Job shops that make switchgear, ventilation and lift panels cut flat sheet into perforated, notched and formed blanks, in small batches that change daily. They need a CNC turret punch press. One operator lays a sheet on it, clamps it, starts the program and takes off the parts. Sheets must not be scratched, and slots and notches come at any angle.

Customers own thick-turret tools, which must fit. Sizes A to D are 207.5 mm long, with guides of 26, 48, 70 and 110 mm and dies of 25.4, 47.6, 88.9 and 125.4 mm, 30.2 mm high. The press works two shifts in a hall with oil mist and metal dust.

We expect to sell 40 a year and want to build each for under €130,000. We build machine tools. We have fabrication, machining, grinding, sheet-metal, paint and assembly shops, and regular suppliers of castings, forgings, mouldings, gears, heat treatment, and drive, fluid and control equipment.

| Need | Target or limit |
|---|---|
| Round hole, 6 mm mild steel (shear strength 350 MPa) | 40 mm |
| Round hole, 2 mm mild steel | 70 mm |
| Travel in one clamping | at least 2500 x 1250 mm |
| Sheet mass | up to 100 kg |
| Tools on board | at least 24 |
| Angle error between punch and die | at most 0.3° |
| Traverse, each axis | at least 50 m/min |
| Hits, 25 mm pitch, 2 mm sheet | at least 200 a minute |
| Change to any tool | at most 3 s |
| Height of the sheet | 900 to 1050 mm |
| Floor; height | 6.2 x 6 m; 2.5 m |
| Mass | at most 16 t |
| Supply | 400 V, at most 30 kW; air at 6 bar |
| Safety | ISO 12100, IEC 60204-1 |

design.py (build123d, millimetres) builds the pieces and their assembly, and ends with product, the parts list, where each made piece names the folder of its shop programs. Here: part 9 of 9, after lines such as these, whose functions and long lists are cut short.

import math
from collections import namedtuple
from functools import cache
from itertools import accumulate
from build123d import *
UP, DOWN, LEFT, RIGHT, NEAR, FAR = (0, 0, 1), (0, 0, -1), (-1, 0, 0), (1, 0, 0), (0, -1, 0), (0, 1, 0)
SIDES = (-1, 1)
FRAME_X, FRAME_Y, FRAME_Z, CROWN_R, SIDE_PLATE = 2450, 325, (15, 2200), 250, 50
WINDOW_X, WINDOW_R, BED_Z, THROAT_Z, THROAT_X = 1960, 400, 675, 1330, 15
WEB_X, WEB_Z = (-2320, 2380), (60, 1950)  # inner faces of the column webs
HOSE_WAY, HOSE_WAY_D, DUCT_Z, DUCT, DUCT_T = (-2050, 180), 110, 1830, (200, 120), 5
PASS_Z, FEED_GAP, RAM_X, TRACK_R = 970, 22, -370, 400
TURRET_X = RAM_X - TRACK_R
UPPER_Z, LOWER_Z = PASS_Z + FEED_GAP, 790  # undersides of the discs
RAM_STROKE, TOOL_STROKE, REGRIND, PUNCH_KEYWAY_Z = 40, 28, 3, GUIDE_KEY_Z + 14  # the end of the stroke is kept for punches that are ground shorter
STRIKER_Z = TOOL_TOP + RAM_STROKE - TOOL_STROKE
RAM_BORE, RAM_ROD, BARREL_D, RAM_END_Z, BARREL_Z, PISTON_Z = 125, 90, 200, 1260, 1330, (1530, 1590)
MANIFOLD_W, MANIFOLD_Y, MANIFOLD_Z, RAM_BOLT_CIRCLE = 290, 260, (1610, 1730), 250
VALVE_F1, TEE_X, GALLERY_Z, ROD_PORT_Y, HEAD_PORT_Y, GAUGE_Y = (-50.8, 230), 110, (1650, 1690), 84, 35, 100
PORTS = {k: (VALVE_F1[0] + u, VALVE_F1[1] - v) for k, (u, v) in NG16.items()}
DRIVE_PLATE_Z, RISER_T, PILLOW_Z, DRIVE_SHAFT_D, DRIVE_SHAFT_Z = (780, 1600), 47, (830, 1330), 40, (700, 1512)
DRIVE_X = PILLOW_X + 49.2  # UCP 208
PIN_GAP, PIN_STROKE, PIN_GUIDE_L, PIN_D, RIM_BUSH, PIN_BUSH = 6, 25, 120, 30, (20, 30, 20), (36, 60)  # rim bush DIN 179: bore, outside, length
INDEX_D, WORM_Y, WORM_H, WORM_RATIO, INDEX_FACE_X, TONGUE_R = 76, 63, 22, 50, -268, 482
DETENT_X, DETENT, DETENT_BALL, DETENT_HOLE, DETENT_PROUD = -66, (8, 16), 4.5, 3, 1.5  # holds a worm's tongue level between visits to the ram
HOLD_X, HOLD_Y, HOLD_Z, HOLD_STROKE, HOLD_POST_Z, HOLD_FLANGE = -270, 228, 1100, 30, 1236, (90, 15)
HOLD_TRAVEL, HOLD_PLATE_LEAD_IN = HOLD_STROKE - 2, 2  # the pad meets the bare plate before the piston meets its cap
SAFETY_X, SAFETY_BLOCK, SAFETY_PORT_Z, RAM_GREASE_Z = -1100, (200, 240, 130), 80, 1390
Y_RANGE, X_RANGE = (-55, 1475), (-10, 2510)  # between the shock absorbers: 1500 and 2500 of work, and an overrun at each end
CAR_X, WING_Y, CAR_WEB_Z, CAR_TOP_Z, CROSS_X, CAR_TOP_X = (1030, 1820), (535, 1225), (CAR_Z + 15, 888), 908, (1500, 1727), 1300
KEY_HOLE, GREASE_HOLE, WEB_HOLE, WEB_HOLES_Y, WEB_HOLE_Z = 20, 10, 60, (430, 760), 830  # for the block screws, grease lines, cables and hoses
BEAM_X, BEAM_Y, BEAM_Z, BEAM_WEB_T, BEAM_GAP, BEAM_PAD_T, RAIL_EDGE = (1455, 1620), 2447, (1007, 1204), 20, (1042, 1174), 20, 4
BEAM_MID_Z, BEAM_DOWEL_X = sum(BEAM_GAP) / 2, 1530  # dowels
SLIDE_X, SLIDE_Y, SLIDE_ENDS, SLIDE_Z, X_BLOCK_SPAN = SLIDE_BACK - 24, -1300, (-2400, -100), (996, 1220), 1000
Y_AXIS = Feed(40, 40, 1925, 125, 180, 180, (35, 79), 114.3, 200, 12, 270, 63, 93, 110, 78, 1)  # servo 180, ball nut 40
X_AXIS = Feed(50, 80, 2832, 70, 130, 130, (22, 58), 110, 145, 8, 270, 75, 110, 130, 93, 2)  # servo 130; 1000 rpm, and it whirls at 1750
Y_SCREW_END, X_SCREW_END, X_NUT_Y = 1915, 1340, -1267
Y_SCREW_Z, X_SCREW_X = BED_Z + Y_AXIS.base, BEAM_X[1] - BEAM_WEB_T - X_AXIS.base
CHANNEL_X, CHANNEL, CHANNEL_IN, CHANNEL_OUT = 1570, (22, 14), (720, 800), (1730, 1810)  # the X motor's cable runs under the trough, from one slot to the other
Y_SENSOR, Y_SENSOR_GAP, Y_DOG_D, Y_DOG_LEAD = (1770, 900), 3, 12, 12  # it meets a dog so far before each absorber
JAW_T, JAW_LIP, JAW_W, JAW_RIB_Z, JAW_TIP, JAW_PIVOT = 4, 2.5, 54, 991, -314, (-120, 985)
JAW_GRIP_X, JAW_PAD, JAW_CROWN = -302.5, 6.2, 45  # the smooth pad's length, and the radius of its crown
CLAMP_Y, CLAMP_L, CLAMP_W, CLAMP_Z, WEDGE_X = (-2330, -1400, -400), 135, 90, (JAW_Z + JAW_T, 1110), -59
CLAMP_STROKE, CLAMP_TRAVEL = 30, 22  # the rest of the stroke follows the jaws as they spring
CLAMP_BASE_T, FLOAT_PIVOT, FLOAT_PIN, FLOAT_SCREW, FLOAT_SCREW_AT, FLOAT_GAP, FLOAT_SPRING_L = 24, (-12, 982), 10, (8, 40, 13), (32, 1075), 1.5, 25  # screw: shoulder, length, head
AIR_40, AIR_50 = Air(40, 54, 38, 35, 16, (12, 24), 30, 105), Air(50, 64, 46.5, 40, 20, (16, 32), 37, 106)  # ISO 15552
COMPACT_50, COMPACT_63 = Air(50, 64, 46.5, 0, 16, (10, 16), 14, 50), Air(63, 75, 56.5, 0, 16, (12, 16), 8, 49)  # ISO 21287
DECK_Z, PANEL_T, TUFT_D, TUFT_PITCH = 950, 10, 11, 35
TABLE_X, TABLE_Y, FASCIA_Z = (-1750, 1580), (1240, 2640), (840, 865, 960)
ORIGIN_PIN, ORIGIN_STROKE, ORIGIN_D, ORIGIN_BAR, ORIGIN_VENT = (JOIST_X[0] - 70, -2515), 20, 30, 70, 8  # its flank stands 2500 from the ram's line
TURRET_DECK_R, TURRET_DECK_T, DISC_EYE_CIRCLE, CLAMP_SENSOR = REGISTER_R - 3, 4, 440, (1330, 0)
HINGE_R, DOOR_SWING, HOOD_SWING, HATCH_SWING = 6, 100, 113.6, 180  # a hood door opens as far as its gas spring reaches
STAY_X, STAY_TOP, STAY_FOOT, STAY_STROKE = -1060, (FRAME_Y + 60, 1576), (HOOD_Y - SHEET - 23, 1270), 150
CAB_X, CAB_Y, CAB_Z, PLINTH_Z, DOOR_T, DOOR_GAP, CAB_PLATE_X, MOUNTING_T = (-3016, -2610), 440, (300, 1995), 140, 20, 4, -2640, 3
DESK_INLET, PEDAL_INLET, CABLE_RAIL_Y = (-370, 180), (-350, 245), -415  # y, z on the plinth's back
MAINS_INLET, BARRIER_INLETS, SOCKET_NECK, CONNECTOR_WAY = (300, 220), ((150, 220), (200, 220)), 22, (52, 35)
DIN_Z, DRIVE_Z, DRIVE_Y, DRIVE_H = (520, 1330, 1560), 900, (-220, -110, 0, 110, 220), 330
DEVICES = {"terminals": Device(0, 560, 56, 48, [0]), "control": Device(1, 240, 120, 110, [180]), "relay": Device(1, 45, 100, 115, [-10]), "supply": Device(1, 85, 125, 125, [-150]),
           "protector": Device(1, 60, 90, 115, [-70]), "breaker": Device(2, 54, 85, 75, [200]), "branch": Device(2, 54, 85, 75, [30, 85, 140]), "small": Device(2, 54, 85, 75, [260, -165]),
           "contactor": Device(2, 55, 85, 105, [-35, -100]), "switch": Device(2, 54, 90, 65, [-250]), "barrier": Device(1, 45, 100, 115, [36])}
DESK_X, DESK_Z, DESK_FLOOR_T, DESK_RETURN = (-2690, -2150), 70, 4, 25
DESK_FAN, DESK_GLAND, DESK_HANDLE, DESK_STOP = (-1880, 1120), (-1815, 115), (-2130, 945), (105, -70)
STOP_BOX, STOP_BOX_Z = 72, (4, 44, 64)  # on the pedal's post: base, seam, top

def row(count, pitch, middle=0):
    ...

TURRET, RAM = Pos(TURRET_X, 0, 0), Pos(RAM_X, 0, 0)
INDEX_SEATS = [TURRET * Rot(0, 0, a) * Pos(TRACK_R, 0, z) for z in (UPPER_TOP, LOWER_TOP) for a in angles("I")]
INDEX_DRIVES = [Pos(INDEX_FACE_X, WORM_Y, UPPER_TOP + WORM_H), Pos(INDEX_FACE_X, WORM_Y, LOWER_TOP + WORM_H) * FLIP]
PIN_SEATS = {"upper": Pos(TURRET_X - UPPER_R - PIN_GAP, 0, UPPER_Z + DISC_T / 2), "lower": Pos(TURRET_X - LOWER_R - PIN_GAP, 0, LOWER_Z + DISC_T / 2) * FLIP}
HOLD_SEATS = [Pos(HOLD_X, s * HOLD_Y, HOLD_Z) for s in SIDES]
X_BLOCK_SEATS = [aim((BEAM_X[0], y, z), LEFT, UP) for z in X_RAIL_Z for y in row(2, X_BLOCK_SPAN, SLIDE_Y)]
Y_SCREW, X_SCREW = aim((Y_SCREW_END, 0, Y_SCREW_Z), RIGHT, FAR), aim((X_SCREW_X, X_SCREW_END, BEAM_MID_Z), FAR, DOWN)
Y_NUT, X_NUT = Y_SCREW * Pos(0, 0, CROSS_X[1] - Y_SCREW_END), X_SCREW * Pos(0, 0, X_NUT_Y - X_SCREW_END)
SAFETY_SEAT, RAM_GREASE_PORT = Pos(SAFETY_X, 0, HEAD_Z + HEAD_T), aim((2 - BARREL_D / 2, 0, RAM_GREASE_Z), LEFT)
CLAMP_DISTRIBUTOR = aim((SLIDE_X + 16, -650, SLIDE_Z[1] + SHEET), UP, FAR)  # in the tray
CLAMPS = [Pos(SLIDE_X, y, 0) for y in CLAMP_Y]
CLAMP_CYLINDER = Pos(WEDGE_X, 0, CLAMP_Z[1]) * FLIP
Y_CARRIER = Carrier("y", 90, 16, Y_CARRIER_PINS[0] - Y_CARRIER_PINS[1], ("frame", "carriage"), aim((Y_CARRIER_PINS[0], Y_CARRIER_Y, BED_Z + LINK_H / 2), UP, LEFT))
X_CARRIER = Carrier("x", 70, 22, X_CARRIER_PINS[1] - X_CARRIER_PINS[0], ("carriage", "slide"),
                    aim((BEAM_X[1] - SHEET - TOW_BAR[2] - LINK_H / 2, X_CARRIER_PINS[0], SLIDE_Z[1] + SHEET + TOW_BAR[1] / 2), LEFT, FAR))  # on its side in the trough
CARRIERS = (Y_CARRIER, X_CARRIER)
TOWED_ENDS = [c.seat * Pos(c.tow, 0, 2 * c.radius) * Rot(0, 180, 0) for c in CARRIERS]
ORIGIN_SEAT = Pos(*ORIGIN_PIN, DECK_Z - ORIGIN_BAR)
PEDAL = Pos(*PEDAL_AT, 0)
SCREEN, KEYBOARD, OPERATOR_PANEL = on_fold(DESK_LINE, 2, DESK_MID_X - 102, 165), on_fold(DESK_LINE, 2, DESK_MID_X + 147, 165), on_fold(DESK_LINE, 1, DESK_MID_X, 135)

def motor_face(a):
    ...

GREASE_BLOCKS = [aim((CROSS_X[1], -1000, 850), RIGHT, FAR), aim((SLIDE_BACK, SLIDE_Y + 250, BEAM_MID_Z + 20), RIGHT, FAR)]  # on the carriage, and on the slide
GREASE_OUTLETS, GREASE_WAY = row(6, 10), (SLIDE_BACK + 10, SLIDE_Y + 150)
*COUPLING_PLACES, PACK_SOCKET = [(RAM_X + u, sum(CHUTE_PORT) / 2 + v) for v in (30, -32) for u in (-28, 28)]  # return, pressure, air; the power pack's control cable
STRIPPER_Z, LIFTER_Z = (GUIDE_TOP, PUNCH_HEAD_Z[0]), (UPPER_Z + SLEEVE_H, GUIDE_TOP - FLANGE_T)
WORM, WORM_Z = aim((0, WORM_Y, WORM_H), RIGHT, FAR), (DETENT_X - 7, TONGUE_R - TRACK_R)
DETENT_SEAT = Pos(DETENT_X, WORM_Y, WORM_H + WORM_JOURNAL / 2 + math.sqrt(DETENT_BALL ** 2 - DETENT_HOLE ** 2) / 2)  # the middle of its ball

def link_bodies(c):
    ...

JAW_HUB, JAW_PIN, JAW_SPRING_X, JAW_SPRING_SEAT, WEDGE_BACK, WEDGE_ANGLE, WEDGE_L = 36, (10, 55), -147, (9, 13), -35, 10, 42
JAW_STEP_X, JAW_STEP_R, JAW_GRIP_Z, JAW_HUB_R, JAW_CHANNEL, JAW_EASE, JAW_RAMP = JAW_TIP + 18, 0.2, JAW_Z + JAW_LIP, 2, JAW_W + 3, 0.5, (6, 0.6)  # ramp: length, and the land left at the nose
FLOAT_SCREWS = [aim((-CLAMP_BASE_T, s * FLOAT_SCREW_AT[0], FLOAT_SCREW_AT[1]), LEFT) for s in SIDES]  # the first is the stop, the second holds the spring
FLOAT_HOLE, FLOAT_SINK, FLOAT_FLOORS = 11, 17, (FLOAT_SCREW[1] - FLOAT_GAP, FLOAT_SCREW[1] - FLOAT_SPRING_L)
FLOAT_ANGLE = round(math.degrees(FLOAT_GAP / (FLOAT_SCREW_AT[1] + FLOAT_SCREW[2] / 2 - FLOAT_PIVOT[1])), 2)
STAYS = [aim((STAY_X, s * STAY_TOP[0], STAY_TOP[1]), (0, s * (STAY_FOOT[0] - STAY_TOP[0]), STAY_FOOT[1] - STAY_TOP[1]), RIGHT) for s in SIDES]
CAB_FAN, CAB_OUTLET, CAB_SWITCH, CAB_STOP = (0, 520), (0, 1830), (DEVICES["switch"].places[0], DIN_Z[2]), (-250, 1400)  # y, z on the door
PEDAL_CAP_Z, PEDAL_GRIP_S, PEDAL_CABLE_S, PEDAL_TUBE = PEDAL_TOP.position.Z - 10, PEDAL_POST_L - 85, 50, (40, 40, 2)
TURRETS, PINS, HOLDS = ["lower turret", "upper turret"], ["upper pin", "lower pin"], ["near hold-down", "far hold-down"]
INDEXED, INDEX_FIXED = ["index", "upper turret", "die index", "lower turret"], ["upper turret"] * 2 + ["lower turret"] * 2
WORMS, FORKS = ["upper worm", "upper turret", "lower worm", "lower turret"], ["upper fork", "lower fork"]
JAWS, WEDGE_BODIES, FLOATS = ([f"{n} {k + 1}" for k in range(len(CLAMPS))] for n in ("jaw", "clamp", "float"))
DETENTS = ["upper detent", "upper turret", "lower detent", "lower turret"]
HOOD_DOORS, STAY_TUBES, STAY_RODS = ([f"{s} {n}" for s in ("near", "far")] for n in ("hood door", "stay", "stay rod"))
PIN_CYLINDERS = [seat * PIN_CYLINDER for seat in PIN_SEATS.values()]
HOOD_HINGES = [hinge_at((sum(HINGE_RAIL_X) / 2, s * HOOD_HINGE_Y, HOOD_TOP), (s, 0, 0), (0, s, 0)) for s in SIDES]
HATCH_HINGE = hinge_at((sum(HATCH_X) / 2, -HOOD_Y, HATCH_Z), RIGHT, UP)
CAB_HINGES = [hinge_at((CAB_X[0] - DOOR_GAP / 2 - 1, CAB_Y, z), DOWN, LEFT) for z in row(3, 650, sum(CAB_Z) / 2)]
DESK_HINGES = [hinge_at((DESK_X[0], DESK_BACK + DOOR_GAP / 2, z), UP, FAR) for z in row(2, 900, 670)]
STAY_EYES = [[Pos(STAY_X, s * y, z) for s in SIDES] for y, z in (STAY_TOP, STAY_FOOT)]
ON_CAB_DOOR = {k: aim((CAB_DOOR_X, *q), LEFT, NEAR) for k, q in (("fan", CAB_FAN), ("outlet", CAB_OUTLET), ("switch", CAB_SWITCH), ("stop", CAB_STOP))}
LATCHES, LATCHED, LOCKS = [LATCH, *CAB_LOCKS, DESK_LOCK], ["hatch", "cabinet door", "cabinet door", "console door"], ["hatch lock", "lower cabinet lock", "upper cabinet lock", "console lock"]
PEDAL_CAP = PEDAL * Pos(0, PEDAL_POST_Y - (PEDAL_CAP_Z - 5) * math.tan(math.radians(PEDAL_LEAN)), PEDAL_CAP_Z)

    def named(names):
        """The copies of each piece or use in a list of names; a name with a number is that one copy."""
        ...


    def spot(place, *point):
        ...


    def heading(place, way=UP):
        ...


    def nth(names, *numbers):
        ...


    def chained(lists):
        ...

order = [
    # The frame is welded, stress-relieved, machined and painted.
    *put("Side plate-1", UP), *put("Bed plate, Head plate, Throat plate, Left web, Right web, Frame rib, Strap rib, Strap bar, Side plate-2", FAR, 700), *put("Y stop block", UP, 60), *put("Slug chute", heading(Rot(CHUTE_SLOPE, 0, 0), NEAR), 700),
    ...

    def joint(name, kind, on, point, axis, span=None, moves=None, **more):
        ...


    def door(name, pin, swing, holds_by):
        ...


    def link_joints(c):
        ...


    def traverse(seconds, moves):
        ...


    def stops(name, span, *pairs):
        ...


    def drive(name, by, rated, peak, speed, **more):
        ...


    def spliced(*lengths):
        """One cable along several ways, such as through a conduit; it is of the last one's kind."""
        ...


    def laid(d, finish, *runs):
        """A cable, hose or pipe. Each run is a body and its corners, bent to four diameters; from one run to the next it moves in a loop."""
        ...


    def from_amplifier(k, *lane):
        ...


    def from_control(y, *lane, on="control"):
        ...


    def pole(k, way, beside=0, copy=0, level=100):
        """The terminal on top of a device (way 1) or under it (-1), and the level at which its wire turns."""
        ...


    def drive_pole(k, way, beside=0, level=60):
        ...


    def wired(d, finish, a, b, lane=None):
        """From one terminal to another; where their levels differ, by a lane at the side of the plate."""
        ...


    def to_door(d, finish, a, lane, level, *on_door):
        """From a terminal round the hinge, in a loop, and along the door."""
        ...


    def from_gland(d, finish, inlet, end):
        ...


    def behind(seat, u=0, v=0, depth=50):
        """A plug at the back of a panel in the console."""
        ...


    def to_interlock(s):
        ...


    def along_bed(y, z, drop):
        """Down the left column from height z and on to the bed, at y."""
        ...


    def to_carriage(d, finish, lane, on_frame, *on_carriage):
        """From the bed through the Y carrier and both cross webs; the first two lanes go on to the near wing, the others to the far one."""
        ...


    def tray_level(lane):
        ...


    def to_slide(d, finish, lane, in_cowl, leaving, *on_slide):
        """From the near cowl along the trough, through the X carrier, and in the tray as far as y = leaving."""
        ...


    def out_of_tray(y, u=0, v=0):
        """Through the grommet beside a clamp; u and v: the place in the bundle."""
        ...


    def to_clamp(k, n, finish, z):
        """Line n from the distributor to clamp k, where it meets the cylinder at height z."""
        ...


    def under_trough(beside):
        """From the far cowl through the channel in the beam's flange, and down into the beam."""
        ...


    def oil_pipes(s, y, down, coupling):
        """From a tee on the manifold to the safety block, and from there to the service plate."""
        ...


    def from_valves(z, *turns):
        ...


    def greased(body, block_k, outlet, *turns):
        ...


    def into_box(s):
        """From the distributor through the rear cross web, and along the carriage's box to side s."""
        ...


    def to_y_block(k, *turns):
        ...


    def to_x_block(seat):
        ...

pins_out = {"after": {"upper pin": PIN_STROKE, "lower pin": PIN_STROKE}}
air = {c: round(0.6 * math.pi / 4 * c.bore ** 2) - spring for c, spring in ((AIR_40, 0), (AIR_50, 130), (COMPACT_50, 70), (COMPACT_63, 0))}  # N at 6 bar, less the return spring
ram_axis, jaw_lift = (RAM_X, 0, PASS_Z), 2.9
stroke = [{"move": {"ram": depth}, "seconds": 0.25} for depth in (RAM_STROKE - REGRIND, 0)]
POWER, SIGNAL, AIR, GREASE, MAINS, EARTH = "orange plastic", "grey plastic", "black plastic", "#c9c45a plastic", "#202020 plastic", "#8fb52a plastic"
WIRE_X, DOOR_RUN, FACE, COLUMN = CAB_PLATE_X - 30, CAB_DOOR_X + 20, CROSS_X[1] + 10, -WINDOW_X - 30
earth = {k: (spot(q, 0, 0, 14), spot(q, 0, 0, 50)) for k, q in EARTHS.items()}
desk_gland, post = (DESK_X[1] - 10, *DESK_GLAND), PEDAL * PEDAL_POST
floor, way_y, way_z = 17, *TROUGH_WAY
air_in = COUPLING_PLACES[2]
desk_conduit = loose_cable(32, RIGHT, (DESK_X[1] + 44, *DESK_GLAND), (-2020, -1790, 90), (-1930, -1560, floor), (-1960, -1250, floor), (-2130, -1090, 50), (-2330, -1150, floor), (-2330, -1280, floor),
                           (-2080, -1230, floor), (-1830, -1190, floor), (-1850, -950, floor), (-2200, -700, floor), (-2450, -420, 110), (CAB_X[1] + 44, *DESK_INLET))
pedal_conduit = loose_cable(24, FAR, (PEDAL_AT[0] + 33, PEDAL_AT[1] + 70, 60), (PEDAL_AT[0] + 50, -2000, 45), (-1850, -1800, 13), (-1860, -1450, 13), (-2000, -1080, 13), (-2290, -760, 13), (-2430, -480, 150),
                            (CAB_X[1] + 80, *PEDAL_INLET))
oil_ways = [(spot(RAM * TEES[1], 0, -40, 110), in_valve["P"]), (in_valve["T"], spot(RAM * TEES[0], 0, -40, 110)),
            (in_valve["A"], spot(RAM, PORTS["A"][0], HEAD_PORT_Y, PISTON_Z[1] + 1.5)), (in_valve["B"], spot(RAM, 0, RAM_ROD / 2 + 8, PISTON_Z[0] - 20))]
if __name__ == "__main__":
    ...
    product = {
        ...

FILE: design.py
        "joints": [
            joint("y axis", "slide", "frame", spot(Y_NUT), LEFT, Y_RANGE, "carriage"), joint("y screw", "hinge", "frame", spot(Y_SCREW), RIGHT),
            joint("x axis", "slide", "carriage", spot(X_NUT), FAR, X_RANGE, "slide"), joint("x screw", "hinge", "carriage", spot(X_SCREW), FAR),
            joint("turret", "hinge", "frame", (TURRET_X, 0, LOWER_Z), UP, None, "lower turret", **pins_out), joint("upper turret", "hinge", "frame", (TURRET_X, 0, UPPER_Z), UP, **pins_out),
            joint("turret shaft", "hinge", "frame", (DRIVE_X, 0, PILLOW_Z[0]), UP),
            *[joint(n, "slide", "frame", spot(seat), LEFT, (0, PIN_STROKE)) for n, seat in zip(PINS, PIN_SEATS.values())],
            joint("ram", "slide", "frame", (RAM_X, 0, BARREL_Z), DOWN, (0, RAM_STROKE)),
            joint("index", "hinge", "upper turret", ram_axis, UP), joint("die index", "hinge", "lower turret", ram_axis, UP),
            *[joint(WORMS[k], "hinge", INDEX_FIXED[k], spot(INDEX_SEATS[k] * WORM), RIGHT) for k in (0, 2)],
            *[joint(n, "hinge", "frame", spot(seat), RIGHT) for n, seat in zip(FORKS, INDEX_DRIVES)],
            joint("punch", "slide", "index", ram_axis, DOWN, (0, TOOL_STROKE)), joint("stripper", "slide", "punch", ram_axis, UP, (0, TOOL_STROKE - FEED_GAP)),
            *[joint(n, "slide", "frame", spot(seat), DOWN, (0, HOLD_TRAVEL)) for n, seat in zip(HOLDS, HOLD_SEATS)],
            joint("origin pin", "slide", "frame", spot(ORIGIN_SEAT), UP, (0, ORIGIN_STROKE)),
            *[joint(DETENTS[k], "slide", INDEX_FIXED[k], spot(INDEX_SEATS[k] * DETENT_SEAT), UP, (0, DETENT_PROUD)) for k in (0, 2)],
            *[joint(n, "hinge", "slide", spot(c, FLOAT_PIVOT[0], 0, FLOAT_PIVOT[1]), NEAR, (0, FLOAT_ANGLE)) for n, c in zip(FLOATS, CLAMPS)],
            *[joint(n, "slide", on, spot(c * CLAMP_CYLINDER), UP, (0, CLAMP_TRAVEL)) for n, on, c in zip(WEDGE_BODIES, FLOATS, CLAMPS)],
            *[joint(n, "hinge", on, spot(c, JAW_PIVOT[0], 0, JAW_PIVOT[1]), FAR, (0, jaw_lift)) for n, on, c in zip(JAWS, FLOATS, CLAMPS)],
            *[door(n, pin, HOOD_SWING, "load") for n, pin in zip(HOOD_DOORS, HOOD_HINGES)],  # the gas in its strut lifts it: 39 N m against 33 when open, 3 against 16 when shut
            door("hatch", HATCH_HINGE, HATCH_SWING, "hand"), *[door(n, seats[0] * Pos(0, HINGE_R, 0), DOOR_SWING, "hand") for n, seats in (("cabinet door", CAB_HINGES), ("console door", DESK_HINGES))],
            *[joint(n, "hinge", on, spot(seat), heading(seat), (0, 90), holds_by=named(nth("Latch cam, Latch", k))) for k, (n, on, seat) in enumerate(zip(LOCKS, LATCHED, LATCHES), 1)],
            *[joint(n, "hinge", "frame", spot(seat), RIGHT) for n, seat in zip(STAY_TUBES, STAYS)],
            *[joint(n, "slide", on, spot(seat), heading(seat), (-4, STAY_STROKE)) for n, on, seat in zip(STAY_RODS, STAY_TUBES, STAYS)],
            *link_joints(Y_CARRIER), *link_joints(X_CARRIER)],
        "loops": [
            *[{"between": [rod_body, d], "at": spot(eye), "axis": list(RIGHT)} for rod_body, d, eye in zip(STAY_RODS, HOOD_DOORS, STAY_EYES[1])],
            *[{"between": [link_bodies(c)[-1], c.ends[1]], "at": spot(end), "axis": heading(end, NEAR)} for c, end in zip(CARRIERS, TOWED_ENDS)]],
        "stops": [
            *stops("y axis", Y_RANGE, "Carriage base-1, Y shock absorber-1", "Carriage base-1, Y shock absorber-3"), *stops("x axis", X_RANGE, *[nth("X shock absorber, X stop block", k) for k in (1, 2)]),
            *stops("ram", (0, RAM_STROKE), "Ram-1, Manifold-1", "Ram-1, Ram cylinder-1"), *stops("origin pin", (0, ORIGIN_STROKE), "Origin rod-1, Origin cylinder-1"),
            *chained(stops(n, (0, PIN_STROKE), nth("Pin cylinder rod, Pin cylinder", k)) for k, n in enumerate(PINS, 1)),
            *chained(stops(n, (0, HOLD_TRAVEL), nth("Hold-down rod, Hold-down cylinder", k), f"Hold-down pad-{k}, Hold-down plate-1") for k, n in enumerate(HOLDS, 1)),
            *chained(stops(n, (0, CLAMP_TRAVEL), nth("Clamp wedge, Jaw roller", k), nth("Clamp cylinder rod, Clamp cylinder", k)) for k, n in enumerate(WEDGE_BODIES, 1)),
            *chained(stops(n, (0, FLOAT_ANGLE), nth("Clamp body, Clamp base", k), f"Clamp body-{k}, Float screw-{2 * k - 1}") for k, n in enumerate(FLOATS, 1)),
            *chained(stops(n, (0, HOOD_SWING), f"{n.capitalize()}-1, Door stop-{k}", nth("Gas spring rod, Gas spring tube", k)) for k, n in enumerate(HOOD_DOORS, 1)),
            *stops("hatch", (0, HATCH_SWING), "Hatch-1, Door stop-3", "Hatch-1, Near skirt-1"),
            *chained(stops(n, (0, 90), nth("Latch cam, Latch", k)) for k, n in enumerate(LOCKS, 1)),
            *chained(stops(f"{n.lower()} door", (0, DOOR_SWING), nth(f"{n} door, {n} gasket", 1), f"{n} door-1, Hinge-{k}") for n, k in (("Cabinet", 1), ("Console", 4)))],
        "couples": [
            {"follows": "y screw", "drive": "y axis", "ratio": 360 / Y_AXIS.lead, "between": ["Y screw-1", "Y nut-1"], "unit": True},
            {"follows": "x screw", "drive": "x axis", "ratio": -360 / X_AXIS.lead, "between": ["X screw-1", "X nut-1"], "unit": True},
            {"follows": "turret shaft", "drive": "turret", "between": ["Drive sprocket-1", "Turret sprocket-1"], "belt": "Chain-1"},
            {"follows": "upper turret", "drive": "turret shaft", "between": ["Turret sprocket-2", "Drive sprocket-2"], "belt": "Chain-2"},
            *[{"follows": WORMS[k], "drive": INDEXED[k], "ratio": WORM_RATIO, "between": [f"Worm-{k + 1}", f"Worm wheel-{k + 1}"]} for k in (0, 2)],
            *[{"follows": FORKS[k], "drive": WORMS[2 * k], "ratio": 1, "between": [f"Index fork-{k + 1}", f"Worm-{2 * k + 1}"]} for k in (0, 1)]],

        "followers": [
            {"joint": "punch", "between": ["Index punch-1", "Striker-1"], "toward": -1}, {"joint": "stripper", "between": ["Index guide-1", "Index die-1"], "toward": -1},
            *[{"joint": DETENTS[k], "between": [f"Detent ball-{k + 1}", f"Worm-{k + 1}"], "toward": -1} for k in (0, 2)],
            *[{"joint": n, "between": [f"Jaw roller-{k}", f"Clamp wedge-{k}"], "toward": 1} for k, n in enumerate(JAWS, 1)]],
        "springs": [
            {"copy": "B lifter spring-1", "from": ["index", [RAM_X, 0, LIFTER_Z[0]]], "to": ["stripper", [RAM_X, 0, LIFTER_Z[1]]]},
            {"copy": "B stripping spring-1", "from": ["stripper", [RAM_X, 0, STRIPPER_Z[0]]], "to": ["punch", [RAM_X, 0, STRIPPER_Z[1]]]},
            *[{"copy": f"Float spring-{k}", "from": [n, spot(c * FLOAT_SCREWS[1], 0, 0, FLOAT_FLOORS[1])], "to": ["slide", spot(c * FLOAT_SCREWS[1], 0, 0, FLOAT_SCREW[1])]} for k, (n, c) in enumerate(zip(FLOATS, CLAMPS), 1)],
            *[{"copy": f"Jaw spring-{k}", "from": [on, spot(c, JAW_SPRING_X, 0, CLAMP_Z[0])], "to": [n, spot(c, JAW_SPRING_X, 0, CLAMP_Z[0] + JAW_SPRING_SEAT[1])]} for k, (n, on, c) in enumerate(zip(JAWS, FLOATS, CLAMPS), 1)]],
        "drives": [
            drive("y axis", "Y motor-1, Y motor shaft-1", 4900, 14800, 1000), drive("x axis", "X motor-1, X motor shaft-1", 1400, 4200, 1333),  # torque x 2 pi x 0.9 / lead
            drive("turret", "Turret motor-1, Turret motor shaft-1", 670, 2000, 180, brake=True), drive("ram", "Ram cylinder-1, Ram-1", 300000, 306000, 250),
            *[drive(INDEXED[2 * k], nth("Index motor, Index motor shaft", k + 1), 55, 165, 360) for k in (0, 1)],
            *[drive(n, nth("Pin cylinder, Pin cylinder rod", k), 630, air[AIR_40], 250) for k, n in enumerate(PINS, 1)],
            *[drive(n, nth("Hold-down cylinder, Hold-down rod", k), 990, air[AIR_50], 200) for k, n in enumerate(HOLDS, 1)],
            *[drive(n, nth("Clamp cylinder, Clamp cylinder rod", k), 1680, air[COMPACT_63], 100) for k, n in enumerate(WEDGE_BODIES, 1)],
            drive("origin pin", "Origin cylinder-1, Origin rod-1", 1050, air[COMPACT_50], 100)],
        "tools": [{"on": "Lower jaw-2", "at": spot(CLAMPS[1], JAW_GRIP_X, 0, JAW_GRIP_Z), "payload_kg": 120}, {"on": "Striker-1", "at": [RAM_X, 0, STRIKER_Z], "payload_kg": 0}],
        # Supplies. 400 V three-phase, 63 A, enters the cabinet's plinth and runs through the terminals and the main switch to breakers of 40 A and 6 A.
        # The first feeds, through two contactors in series, five servo amplifiers: turret 2.5 kW with brake, Y 5.5 kW and X 3 kW behind 16 A each,
        # and one for each index motor of 0.8 kW behind 6 A; the control runs these two as master and slave and stops if they part.
        # The second feeds the power supply, 24 V 20 A. A protector splits that into channels of 4 A: control; safety relays, barriers and guard locks; safety block;
        # servo valve; console; air valves and greaser; fans; ram, pressure, cylinder, clamp and overtravel sensors.
        # The main switch's handle holds the cabinet's door shut until it is off, and two keyed locks hold it always.
        # Two light barriers stand apart round the tables, the aisles and the sheet's sweep, and plug into the plinth. Their relay is open while a beam is broken
        # or a socket is empty, and stays so until it is reset at the console, which stands outside them.
        # That relay, three stop buttons and two hood interlocks open the safety relay. It drops the safety block's valves at once, which shuts the oil off from the ram
        # and dumps the accumulator, stops the power pack through its socket, and drops both contactors when the axes have braked.
        # It resets only if both seat valves and both contactors report back, and frees the hood doors only when the turret stands.
        # The ram strokes only while all three clamps report shut; without air or current their check valve keeps them so.
        # Frame, cabinet, door and console are earthed at bosses of their own, the motors through their cables.
        # The Y carrier takes the X motor's cable, 24 V, air and grease to the carriage, and the X carrier the clamps' two air lines, their sensors' cable
        # and grease to the slide; each bends to 7.5 diameters of its thickest line or more. Lines cross the pass line only inside the left column.
        # Oil comes from a power pack of 15 kW that stands apart (60 l/min up to 125 bar, 30 l/min at 250 bar), and air at 6 bar from the shop: both end
        # at the service plate. The 4 l accumulator gives each stroke its 184 l/min; from a hover of 8 the pack keeps up 410 hits a minute, 205 at full force.
        "cables": [
            # 400 V in the cabinet
            from_gland(22, MAINS, MAINS_INLET, pole("terminals", -1, 240)),
            wired(14, MAINS, pole("terminals", 1, 240, 0, 75), pole("switch", 1), CABLE_RAIL_Y), wired(14, MAINS, pole("switch", -1), pole("breaker", 1, 0, 0, 130), -292),
            wired(12, MAINS, pole("breaker", 1, 15), pole("small", 1, -10)), wired(12, MAINS, pole("breaker", -1), pole("contactor", -1)), wired(12, MAINS, pole("contactor", 1, -10, 0, 75), pole("contactor", 1, 10, 1, 75)),
            wired(12, MAINS, pole("contactor", -1, 0, 1, 70), pole("small", 1, -12, 1), -207), wired(12, MAINS, pole("small", 1, 12, 1), pole("branch", 1, -12)),
            *[wired(12, MAINS, pole("branch", 1, 12, k), pole("branch", 1, -12, k + 1)) for k in (0, 1)],
            wired(8, MAINS, pole("small", -1, 0, 1, 85), drive_pole(0, -1, -25), -310), wired(8, MAINS, drive_pole(0, -1, 25), drive_pole(1, -1, -25)),
            *[wired(10, MAINS, pole("branch", -1, 0, k, 122 + 11 * k), drive_pole(k + 2, -1, 0, 74 + 11 * k), -320 - 10 * k) for k in range(3)],
            wired(8, MAINS, pole("small", -1, 0, 0, 111), pole("supply", 1, 0, 0, 119)),
            # earth
            laid(6, EARTH, ("frame", *pole("terminals", -1, 270), (WIRE_X, 270, earth["cabinet"][0][2]), *earth["cabinet"][::-1])),
            laid(6, EARTH, ("frame", *earth["cabinet"], (CAB_X[0] + 220, 380, 380), (CAB_X[0] + 120, 380, 380)), ("cabinet door", (DOOR_RUN + 25, 300, 380), *earth["door"][::-1])),
            laid(6, EARTH, ("frame", *pole("terminals", 1, -270), (WIRE_X, -350, DIN_Z[0] + 100), (WIRE_X, -350, 1750), (WIRE_X, 0, 1750), (WIRE_X, 0, earth["frame"][1][2]), *earth["frame"][::-1])),
            spliced(laid(4, EARTH, ("frame", *earth["console"], (DESK_X[1] - 60, *DESK_GLAND), desk_gland)), desk_conduit, from_gland(4, EARTH, DESK_INLET, pole("terminals", -1, -170))),
            # 24 V and signals in the cabinet
            wired(8, SIGNAL, pole("supply", -1, 25, 0, 85), pole("protector", -1, -22, 0, 85)), wired(6, SIGNAL, pole("protector", -1, 22, 0, 80), pole("relay", -1, -15, 0, 80)),
            wired(6, SIGNAL, pole("protector", -1, 8, 0, 112), pole("control", -1, -100, 0, 112)), wired(6, SIGNAL, pole("protector", -1, -8, 0, 112), pole("terminals", 1, -200), -295),
            *[wired(5, SIGNAL, pole("relay", 1, -18), pole("contactor", -1, 20, k)) for k in (0, 1)], wired(8, SIGNAL, pole("relay", -1, 10), pole("terminals", 1, -150), -280),
            wired(10, SIGNAL, pole("control", -1, 100), pole("terminals", 1, 150), 300), wired(6, SIGNAL, pole("control", -1, 60), drive_pole(4, 1, 25), 280),
            *[from_gland(6, SIGNAL, inlet, pole("terminals", -1, inlet[0] - 40)) for inlet in BARRIER_INLETS], wired(8, SIGNAL, pole("barrier", -1, 10, 0, 125), pole("terminals", 1, 130), 315),
            wired(6, SIGNAL, pole("protector", -1, 15, 0, 95), pole("barrier", -1, 0, 0, 95)), wired(5, SIGNAL, pole("barrier", -1, -12, 0, 80), pole("relay", -1, 0, 0, 80)),
            *[wired(6, SIGNAL, drive_pole(k, 1, 25), drive_pole(k + 1, 1, -25)) for k in range(len(DRIVE_Y) - 1)],
            to_door(6, SIGNAL, pole("terminals", 1, 200), 335, CAB_STOP[1], (DOOR_RUN, CAB_STOP[0] + 11, CAB_STOP[1])), to_door(6, SIGNAL, pole("terminals", 1, 180), 320, CAB_FAN[1], (DOOR_RUN + 10, CAB_FAN[0] + 62.5, CAB_FAN[1])),
            # to the console and the pedal, through their conduits, and on inside them
            desk_conduit, pedal_conduit, spliced(pedal_conduit, from_gland(10, SIGNAL, PEDAL_INLET, pole("terminals", -1, -250))),
            spliced(laid(14, SIGNAL, ("frame", *behind(SCREEN), (DESK_X[1] - 70, DESK_GLAND[0], 850), (DESK_X[1] - 70, *DESK_GLAND), desk_gland)), desk_conduit, from_gland(14, SIGNAL, DESK_INLET, pole("terminals", -1, -200))),
            *[laid(6, SIGNAL, ("frame", *a, *b[::-1])) for a, b in (
                (behind(SCREEN, 80), behind(KEYBOARD)), (behind(SCREEN, -80, -40), behind(OPERATOR_PANEL, -120, 40)), (behind(OPERATOR_PANEL, 20, -60), behind(OPERATOR_PANEL, *DESK_STOP, 18)),
                (behind(KEYBOARD, 20, -60), [(DESK_X[1] - 30, DESK_FAN[0], DESK_FAN[1] - z) for z in (62.5, 120)]))],
            laid(6, SIGNAL, ("frame", spot(PEDAL_CAP, 0, 0, STOP_BOX_Z[2] - 30), spot(PEDAL_CAP, 0, 0, -10), spot(post, 11, 0, PEDAL_GRIP_S + 30), spot(post, 11, 0, 150), spot(post, 0, 0, PEDAL_CABLE_S), spot(post, 0, -32, PEDAL_CABLE_S), spot(PEDAL, 0, 90, 40))),
            # motors, each on one cable with its encoder: lower index, upper index, turret, Y, X
            laid(12, POWER, (*from_amplifier(0, -70, 1800), *along_bed(-255, 1800, 60), (-241, -255, BED_Z + 9), (-241, -100, 760), (-241, WORM_Y - 30, 760))),
            laid(12, POWER, (*from_amplifier(1, -70, 1860), (WEB_X[0] + 24, -180, 1860), (-680, -180, 1830), (RAM_X - 30, -200, 1830), (RAM_X - 30, -225, 1620), (RAM_X - 30, -225, 1400), (-241, -110, 1320), (-241, WORM_Y, 1320), (-241, WORM_Y, 1279))),
            laid(14, POWER, (*from_amplifier(2, 0, DUCT_Z)[:-1], (DRIVE_X - 65, 0, DUCT_Z))),
            laid(16, POWER, (*from_amplifier(3, 65, 1860), *along_bed(262, 1860, 60), (2200, 262, BED_Z + 9), (2200, 200, Y_SCREW_Z), (2200, Y_AXIS.motor / 2, Y_SCREW_Z))),
            to_carriage(12, POWER, 2, (*from_amplifier(4, 65, 1800), *along_bed(228, 1800, 100)), (1770, way_y, 870), (1770, way_y, 1050), *under_trough(-3),
                        (CHANNEL_X, CHANNEL_OUT[1] - 20, BEAM_MID_Z), *[spot(X_SCREW, 0, 0, motor_face(X_AXIS) + X_AXIS.motor_l + s) for s in (70, 0)]),
            # 24 V: servo valve, ram sensor, pressure sensor, frame valves, the junction box on the carriage and from it the clamps' valves
            laid(10, SIGNAL, (*from_control(130, 35, 1860), (WEB_X[0] + 24, 150, 1900), (-700, 150, 1900), (RAM_X - 30, 140, 1900), (RAM_X, 140, 1850), (RAM_X, 171, 1850))),
            laid(8, SIGNAL, (*from_control(160, -35, 1860), (WEB_X[0] + 24, -130, 1890), (RAM_X, -130, 1890), (RAM_X, 0, 1890), (RAM_X, 0, MANIFOLD_Z[1] + 80))),
            laid(6, SIGNAL, (*from_control(145, 0, 1870), (WEB_X[0] + 24, 125, 1925), (RAM_X + PORTS["A"][0], 125, 1925), (RAM_X + PORTS["A"][0], GAUGE_Y, 1880), (RAM_X + PORTS["A"][0], GAUGE_Y, MANIFOLD_Z[1] + 60))),
            laid(10, SIGNAL, (*from_control(190, -35, 1800), (WEB_X[0] + 24, -200, 1700), (-2020, -200, 1396), (-1920, -200, 1396), (-1920, -FRAME_Y - 35, 1396), (-2090, -FRAME_Y - 35, 1396))),
            to_carriage(8, SIGNAL, 3, (*from_control(220, 35, 1800), *along_bed(242, 1770, 140)), (1780, way_y, 870), (1780, way_y, 950), (1740, 790, 935)),
            laid(6, SIGNAL, ("carriage", *chained([(1700, s * 790, 935), (1758, s * way_y, 960), (1758, s * way_y, 875), (1758, s * WEB_HOLES_Y[1], 850), (1680, s * WEB_HOLES_Y[1], 850)][::-s] for s in SIDES))),
            # 24 V from the safety relay: the safety block's solenoids and switches, and the power pack's socket
            laid(10, SIGNAL, (*from_control(DEVICES["relay"].places[0], -50, 1830, on="relay"), (WEB_X[0] + 24, -155, 1800), (SAFETY_X - 150, -160, 1800), (SAFETY_X, -160, 1800), spot(SAFETY_SEAT, 0, -160, SAFETY_PORT_Z + 22.5))),
            laid(8, SIGNAL, (*from_control(DEVICES["relay"].places[0] + 18, 50, 1830, on="relay"), (WEB_X[0] + 24, 190, 1830), (HOSE_WAY[0] - 20, 190, 1600),
                             *[(x, y, PACK_SOCKET[1]) for x, y in ((HOSE_WAY[0] - 20, 190), (PACK_SOCKET[0], 190), (PACK_SOCKET[0], FRAME_Y - 15))])),
            # 24 V: clamp sensor, hood interlocks, greaser, pressure switch, overtravel sensors; the other cylinders' sensor leads run with their air lines
            laid(5, SIGNAL, (*from_control(240, 50, 1785), *along_bed(234, 1745, 170)[:-1], *[(x, 234, BED_Z + 16) for x in (WEB_X[0] + 170, -100)], (-100, 234, 935), (CLAMP_SENSOR[0], 234, 935),
                             (CLAMP_SENSOR[0], 50, 900), (*CLAMP_SENSOR, 900), (*CLAMP_SENSOR, DECK_Z - 32))),
            to_interlock(-1), to_interlock(1), laid(6, SIGNAL, ("frame", (-2130, -370, 1385), (-2130, -370, 1320))),
            laid(6, SIGNAL, ("frame", (-2155, -370, 1385), (-2155, -370, 1350), (-2275, -370, 1350), (-2275, -370, 1310))),
            laid(5, SIGNAL, ("carriage", (1740, 970, 935), (1770, 1060, 950), (1770, 1060, WEB_HOLE_Z), (*Y_SENSOR, WEB_HOLE_Z), (*Y_SENSOR, CAR_WEB_Z[0] + 24))),
            laid(5, SIGNAL, ("carriage", (1700, 835, 993), (1700, 835, 1050), (1700, way_y + 6, 1150), *under_trough(6), *[(CHANNEL_X, y, 1125) for y in (CHANNEL_OUT[1], BEAM_Y - 15)], (1447, BEAM_Y - 15, 1125))),
            laid(5, SIGNAL, ("carriage", (1700, 865, 993), (1700, 865, 1050), (1690, way_y, 1150), *[(x, way_y + 4, way_z - 5) for x in (1660, 1584)], *[(1584, y, BEAM_Z[1] + 5) for y in (way_y - 80, 15 - BEAM_Y)],
                             (1432, 15 - BEAM_Y, BEAM_Z[1] + 5), (1432, 15 - BEAM_Y, 1139))),
            # oil: pressure and return
            *oil_pipes(1, 50, (HOSE_WAY[0] + 28, HOSE_WAY[1] - 20), 1), *oil_pipes(-1, 100, (HOSE_WAY[0] - 28, HOSE_WAY[1] - 20), 0),
            # grease: pump to the ram's bush and to the carriage's distributor, on to its blocks and nut, and to the slide's distributor
            laid(4, GREASE, ("frame", (-2110, -385, 1080), (-2110, -385, 1052), (-1830, -385, 1052), (-1830, -300, 1285), (-540, -300, 1285), (-540, 0, RAM_GREASE_Z), spot(RAM * RAM_GREASE_PORT, 0, 0, 16))),
            to_carriage(6, GREASE, 1, ("frame", (-2130, -385, 1080), (-2130, -385, 1040), (-1900, -385, 1040), (-1900, -226, 1040), (COLUMN, -226, 1040), (COLUMN, -226, BED_Z + 9)), (FACE, -880, 850), (FACE, -957, 850)),
            *[greased("carriage", 0, k, *way) for k, way in enumerate((
                to_y_block(0, (FACE, -1025, 785)), to_y_block(1, *into_box(-1), (1470, -WEB_HOLES_Y[1], WEB_HOLE_Z - 20)),
                to_y_block(2, *into_box(1), (FACE + 15, WEB_HOLES_Y[1], WEB_HOLE_Z - 20)), to_y_block(3, *into_box(1), (1470, WEB_HOLES_Y[1], WEB_HOLE_Z - 20)),
                (*into_box(-1), (1660, -WEB_HOLES_Y[0], WEB_HOLE_Z - 20), (FACE + 25, -WEB_HOLES_Y[0], WEB_HOLE_Z - 20), (FACE + 25, -100, Y_SCREW_Z), (FACE - 3, -100, Y_SCREW_Z), (FACE - 3, -Y_AXIS.flange / 2, Y_SCREW_Z))))],
            to_slide(4, GREASE, 0, [*[spot(GREASE_BLOCKS[0], GREASE_OUTLETS[5], v, 10) for v in (-26, -50)], (1770, -1060, 800), (1770, -1060, 1050), (1690, 5 - way_y, 1150)],
                     GREASE_WAY[1], (*GREASE_WAY, way_z + 15), (*GREASE_WAY, BEAM_MID_Z + 20), spot(GREASE_BLOCKS[1], -43, 0, 10)),
            *[greased("slide", 1, k, *way) for k, way in zip((0, 5, 1, 4), map(to_x_block, X_BLOCK_SEATS))],
            greased("slide", 1, 2, (GREASE_WAY[0], SLIDE_Y + 245, 1070), (1450, SLIDE_Y + 150, BEAM_MID_Z), (1450, X_NUT_Y + 7, BEAM_MID_Z), (X_SCREW_X - X_AXIS.nut / 2 - 4, X_NUT_Y + 7, BEAM_MID_Z)),
            # air: supply, both ends of each shot pin, hold-downs, origin pin, carriage, clamps
            laid(12, AIR, ("frame", (air_in[0], FRAME_Y - 25, air_in[1]), (air_in[0], 205, air_in[1]), (HOSE_WAY[0], 205, air_in[1]), (HOSE_WAY[0], 205, 1020), (-1925, 205, 1020), (-1925, -385, 1020), (-2290, -385, 1020), (-2290, -385, 1090))),
            laid(12, AIR, ("frame", (-2290, -385, 1310), (-2290, -385, 1440), (-2170, -385, 1440))),
            *[from_valves(z, (-1900 + k, -120 - k, 1300), *[(COLUMN + k, -120 - k, v) for v in (1250, seat.position.Z)], *[(seat.position.X - port, y, seat.position.Z) for y in (-120 - k, -AIR_40.square / 2)])
              for seat, top in zip(PIN_CYLINDERS, (1490, 1440)) for k, port in ((0, 15), (-10, AIR_40.body + PIN_STROKE - 15)) for z in [top + k]],
            *[from_valves(z, (-1850, -300, 1300), (-480, -300, 1300), (-480, s * HOLD_Y, 1270), (-360, s * HOLD_Y, 1220), (HOLD_X - 32, s * HOLD_Y, 1220)) for z, s in ((1470, -1), (1460, 1))],
            from_valves(1420, (-1900, -268, 1100), (COLUMN, -268, 1100), (COLUMN, -268, BED_Z + 14), (-1850, -268, BED_Z + 14), (-1780, -290, BED_Z + 14), (-540, -290, BED_Z + 14), (-460, -340, BED_Z + 14), (-460, -1100, BED_Z + 14), (-530, -1150, BED_Z + 14), (-530, -1310, BED_Z + 14), (-530, -1310, 890),
                        *[(ORIGIN_PIN[0] - 110, y, z) for y, z in ((-1310, 890), (-1345, 930), (-2300, 930), (ORIGIN_PIN[1], 822))], (ORIGIN_PIN[0] - COMPACT_50.square / 2, ORIGIN_PIN[1], 822)),
            to_carriage(8, AIR, 0, ("frame", (-2090, -FRAME_Y - 35, 1410), (-1870, -FRAME_Y - 35, 1410), (-1870, -238, 1120), (COLUMN, -238, 1120), (COLUMN, -238, BED_Z + 9)), (1774, -way_y, 870), (1774, -way_y, 950), (1740, -790, 935)),
            # to the clamps' distributor, and from it to each cylinder: air to shut, air to open, the sensors' cable
            *[to_slide(6, finish, lane, [(1675, valve, 975), (1650, valve, 975), (1650, valve, 1050), (1650, -way_y, 1170)], CLAMP_DISTRIBUTOR.position.Y, (*spot(CLAMP_DISTRIBUTOR, 0, -12, 0)[:2], tray_level(lane)))
              for lane, valve, finish in zip((1, 2, 3), row(4, 30, -sum(WING_Y) / 2), (AIR, AIR, SIGNAL))],
            *[to_clamp(k, n, finish, z) for k in range(len(CLAMPS)) for n, (finish, z) in enumerate(((AIR, 1172), (AIR, 1120), (SIGNAL, 1146)))],
            # a sleeve shields each clamp's lines outside the tray
            *[laid(10, AIR, ("slide", *out_of_tray(y))) for y in CLAMP_Y]],
        "order": order,
        "show": [
            *traverse(1.5, {"y axis": (0, 900), "x axis": (0, 1500)}), *stroke,
            *traverse(0.5, {"y axis": (900, 1200), "x axis": (1500, 1900), "index": (0, 45), "die index": (0, 45)}), *stroke,
            {"move": {"index": 0, "die index": 0, "upper pin": PIN_STROKE, "lower pin": PIN_STROKE}, "seconds": 0.3}, *traverse(1.5, {"y axis": (1200, 0), "x axis": (1900, 0), "turret": (0, 180)}),
            {"move": {"upper pin": 0, "lower pin": 0, **{n: CLAMP_TRAVEL for n in WEDGE_BODIES}}, "seconds": 0.3}, {"move": {HOOD_DOORS[0]: HOOD_SWING}, "seconds": 0.8}],
        "beside": named("Console front, Pedal base, Cart tub, Cart end, Cart socket, Cart bar, Cart castor, Cart wheel"),
        "spec": {
            "size": [5500, 2 * TABLE_Y[1], FRAME_Z[1]], "grams": 14000000,
            "volts": 400, "watts": 27000,
            "mates": [["A die holder-1", "turret die A holder"], ["B die holder-1", "turret die B holder"], ["C die holder-1", "turret die C holder"], ["D die holder-1", "turret die D holder"], ["Manifold-1", "NG16 subplate"],
                      ["Drive shelf-1", "planetary square 142 mount"], ["Drive riser-1", "UCP 208 frame"], ["Rear cross web-1", "nut housing 40"], ["Drive sprocket-1", "locking hub 40"],
                      ["Cabinet door-1", "22 hole", spot(ON_CAB_DOOR["stop"]), list(LEFT)]],
            "flows": [{"of": "mineral oil", "bar": 250, "in": start, "out": end, "bore": 12} for start, end in oil_ways],
            "work": [{"drive": "ram", "by": "fluid", "out": "punch", "travel": TOOL_STROKE, "newtons": 300000, "rated": 306000}],
            "loads": [{"in": "Ram cylinder-1", "bar": 250}, {"on": "Anvil-1", "newtons": 300000, "way": list(DOWN)}]},
    }
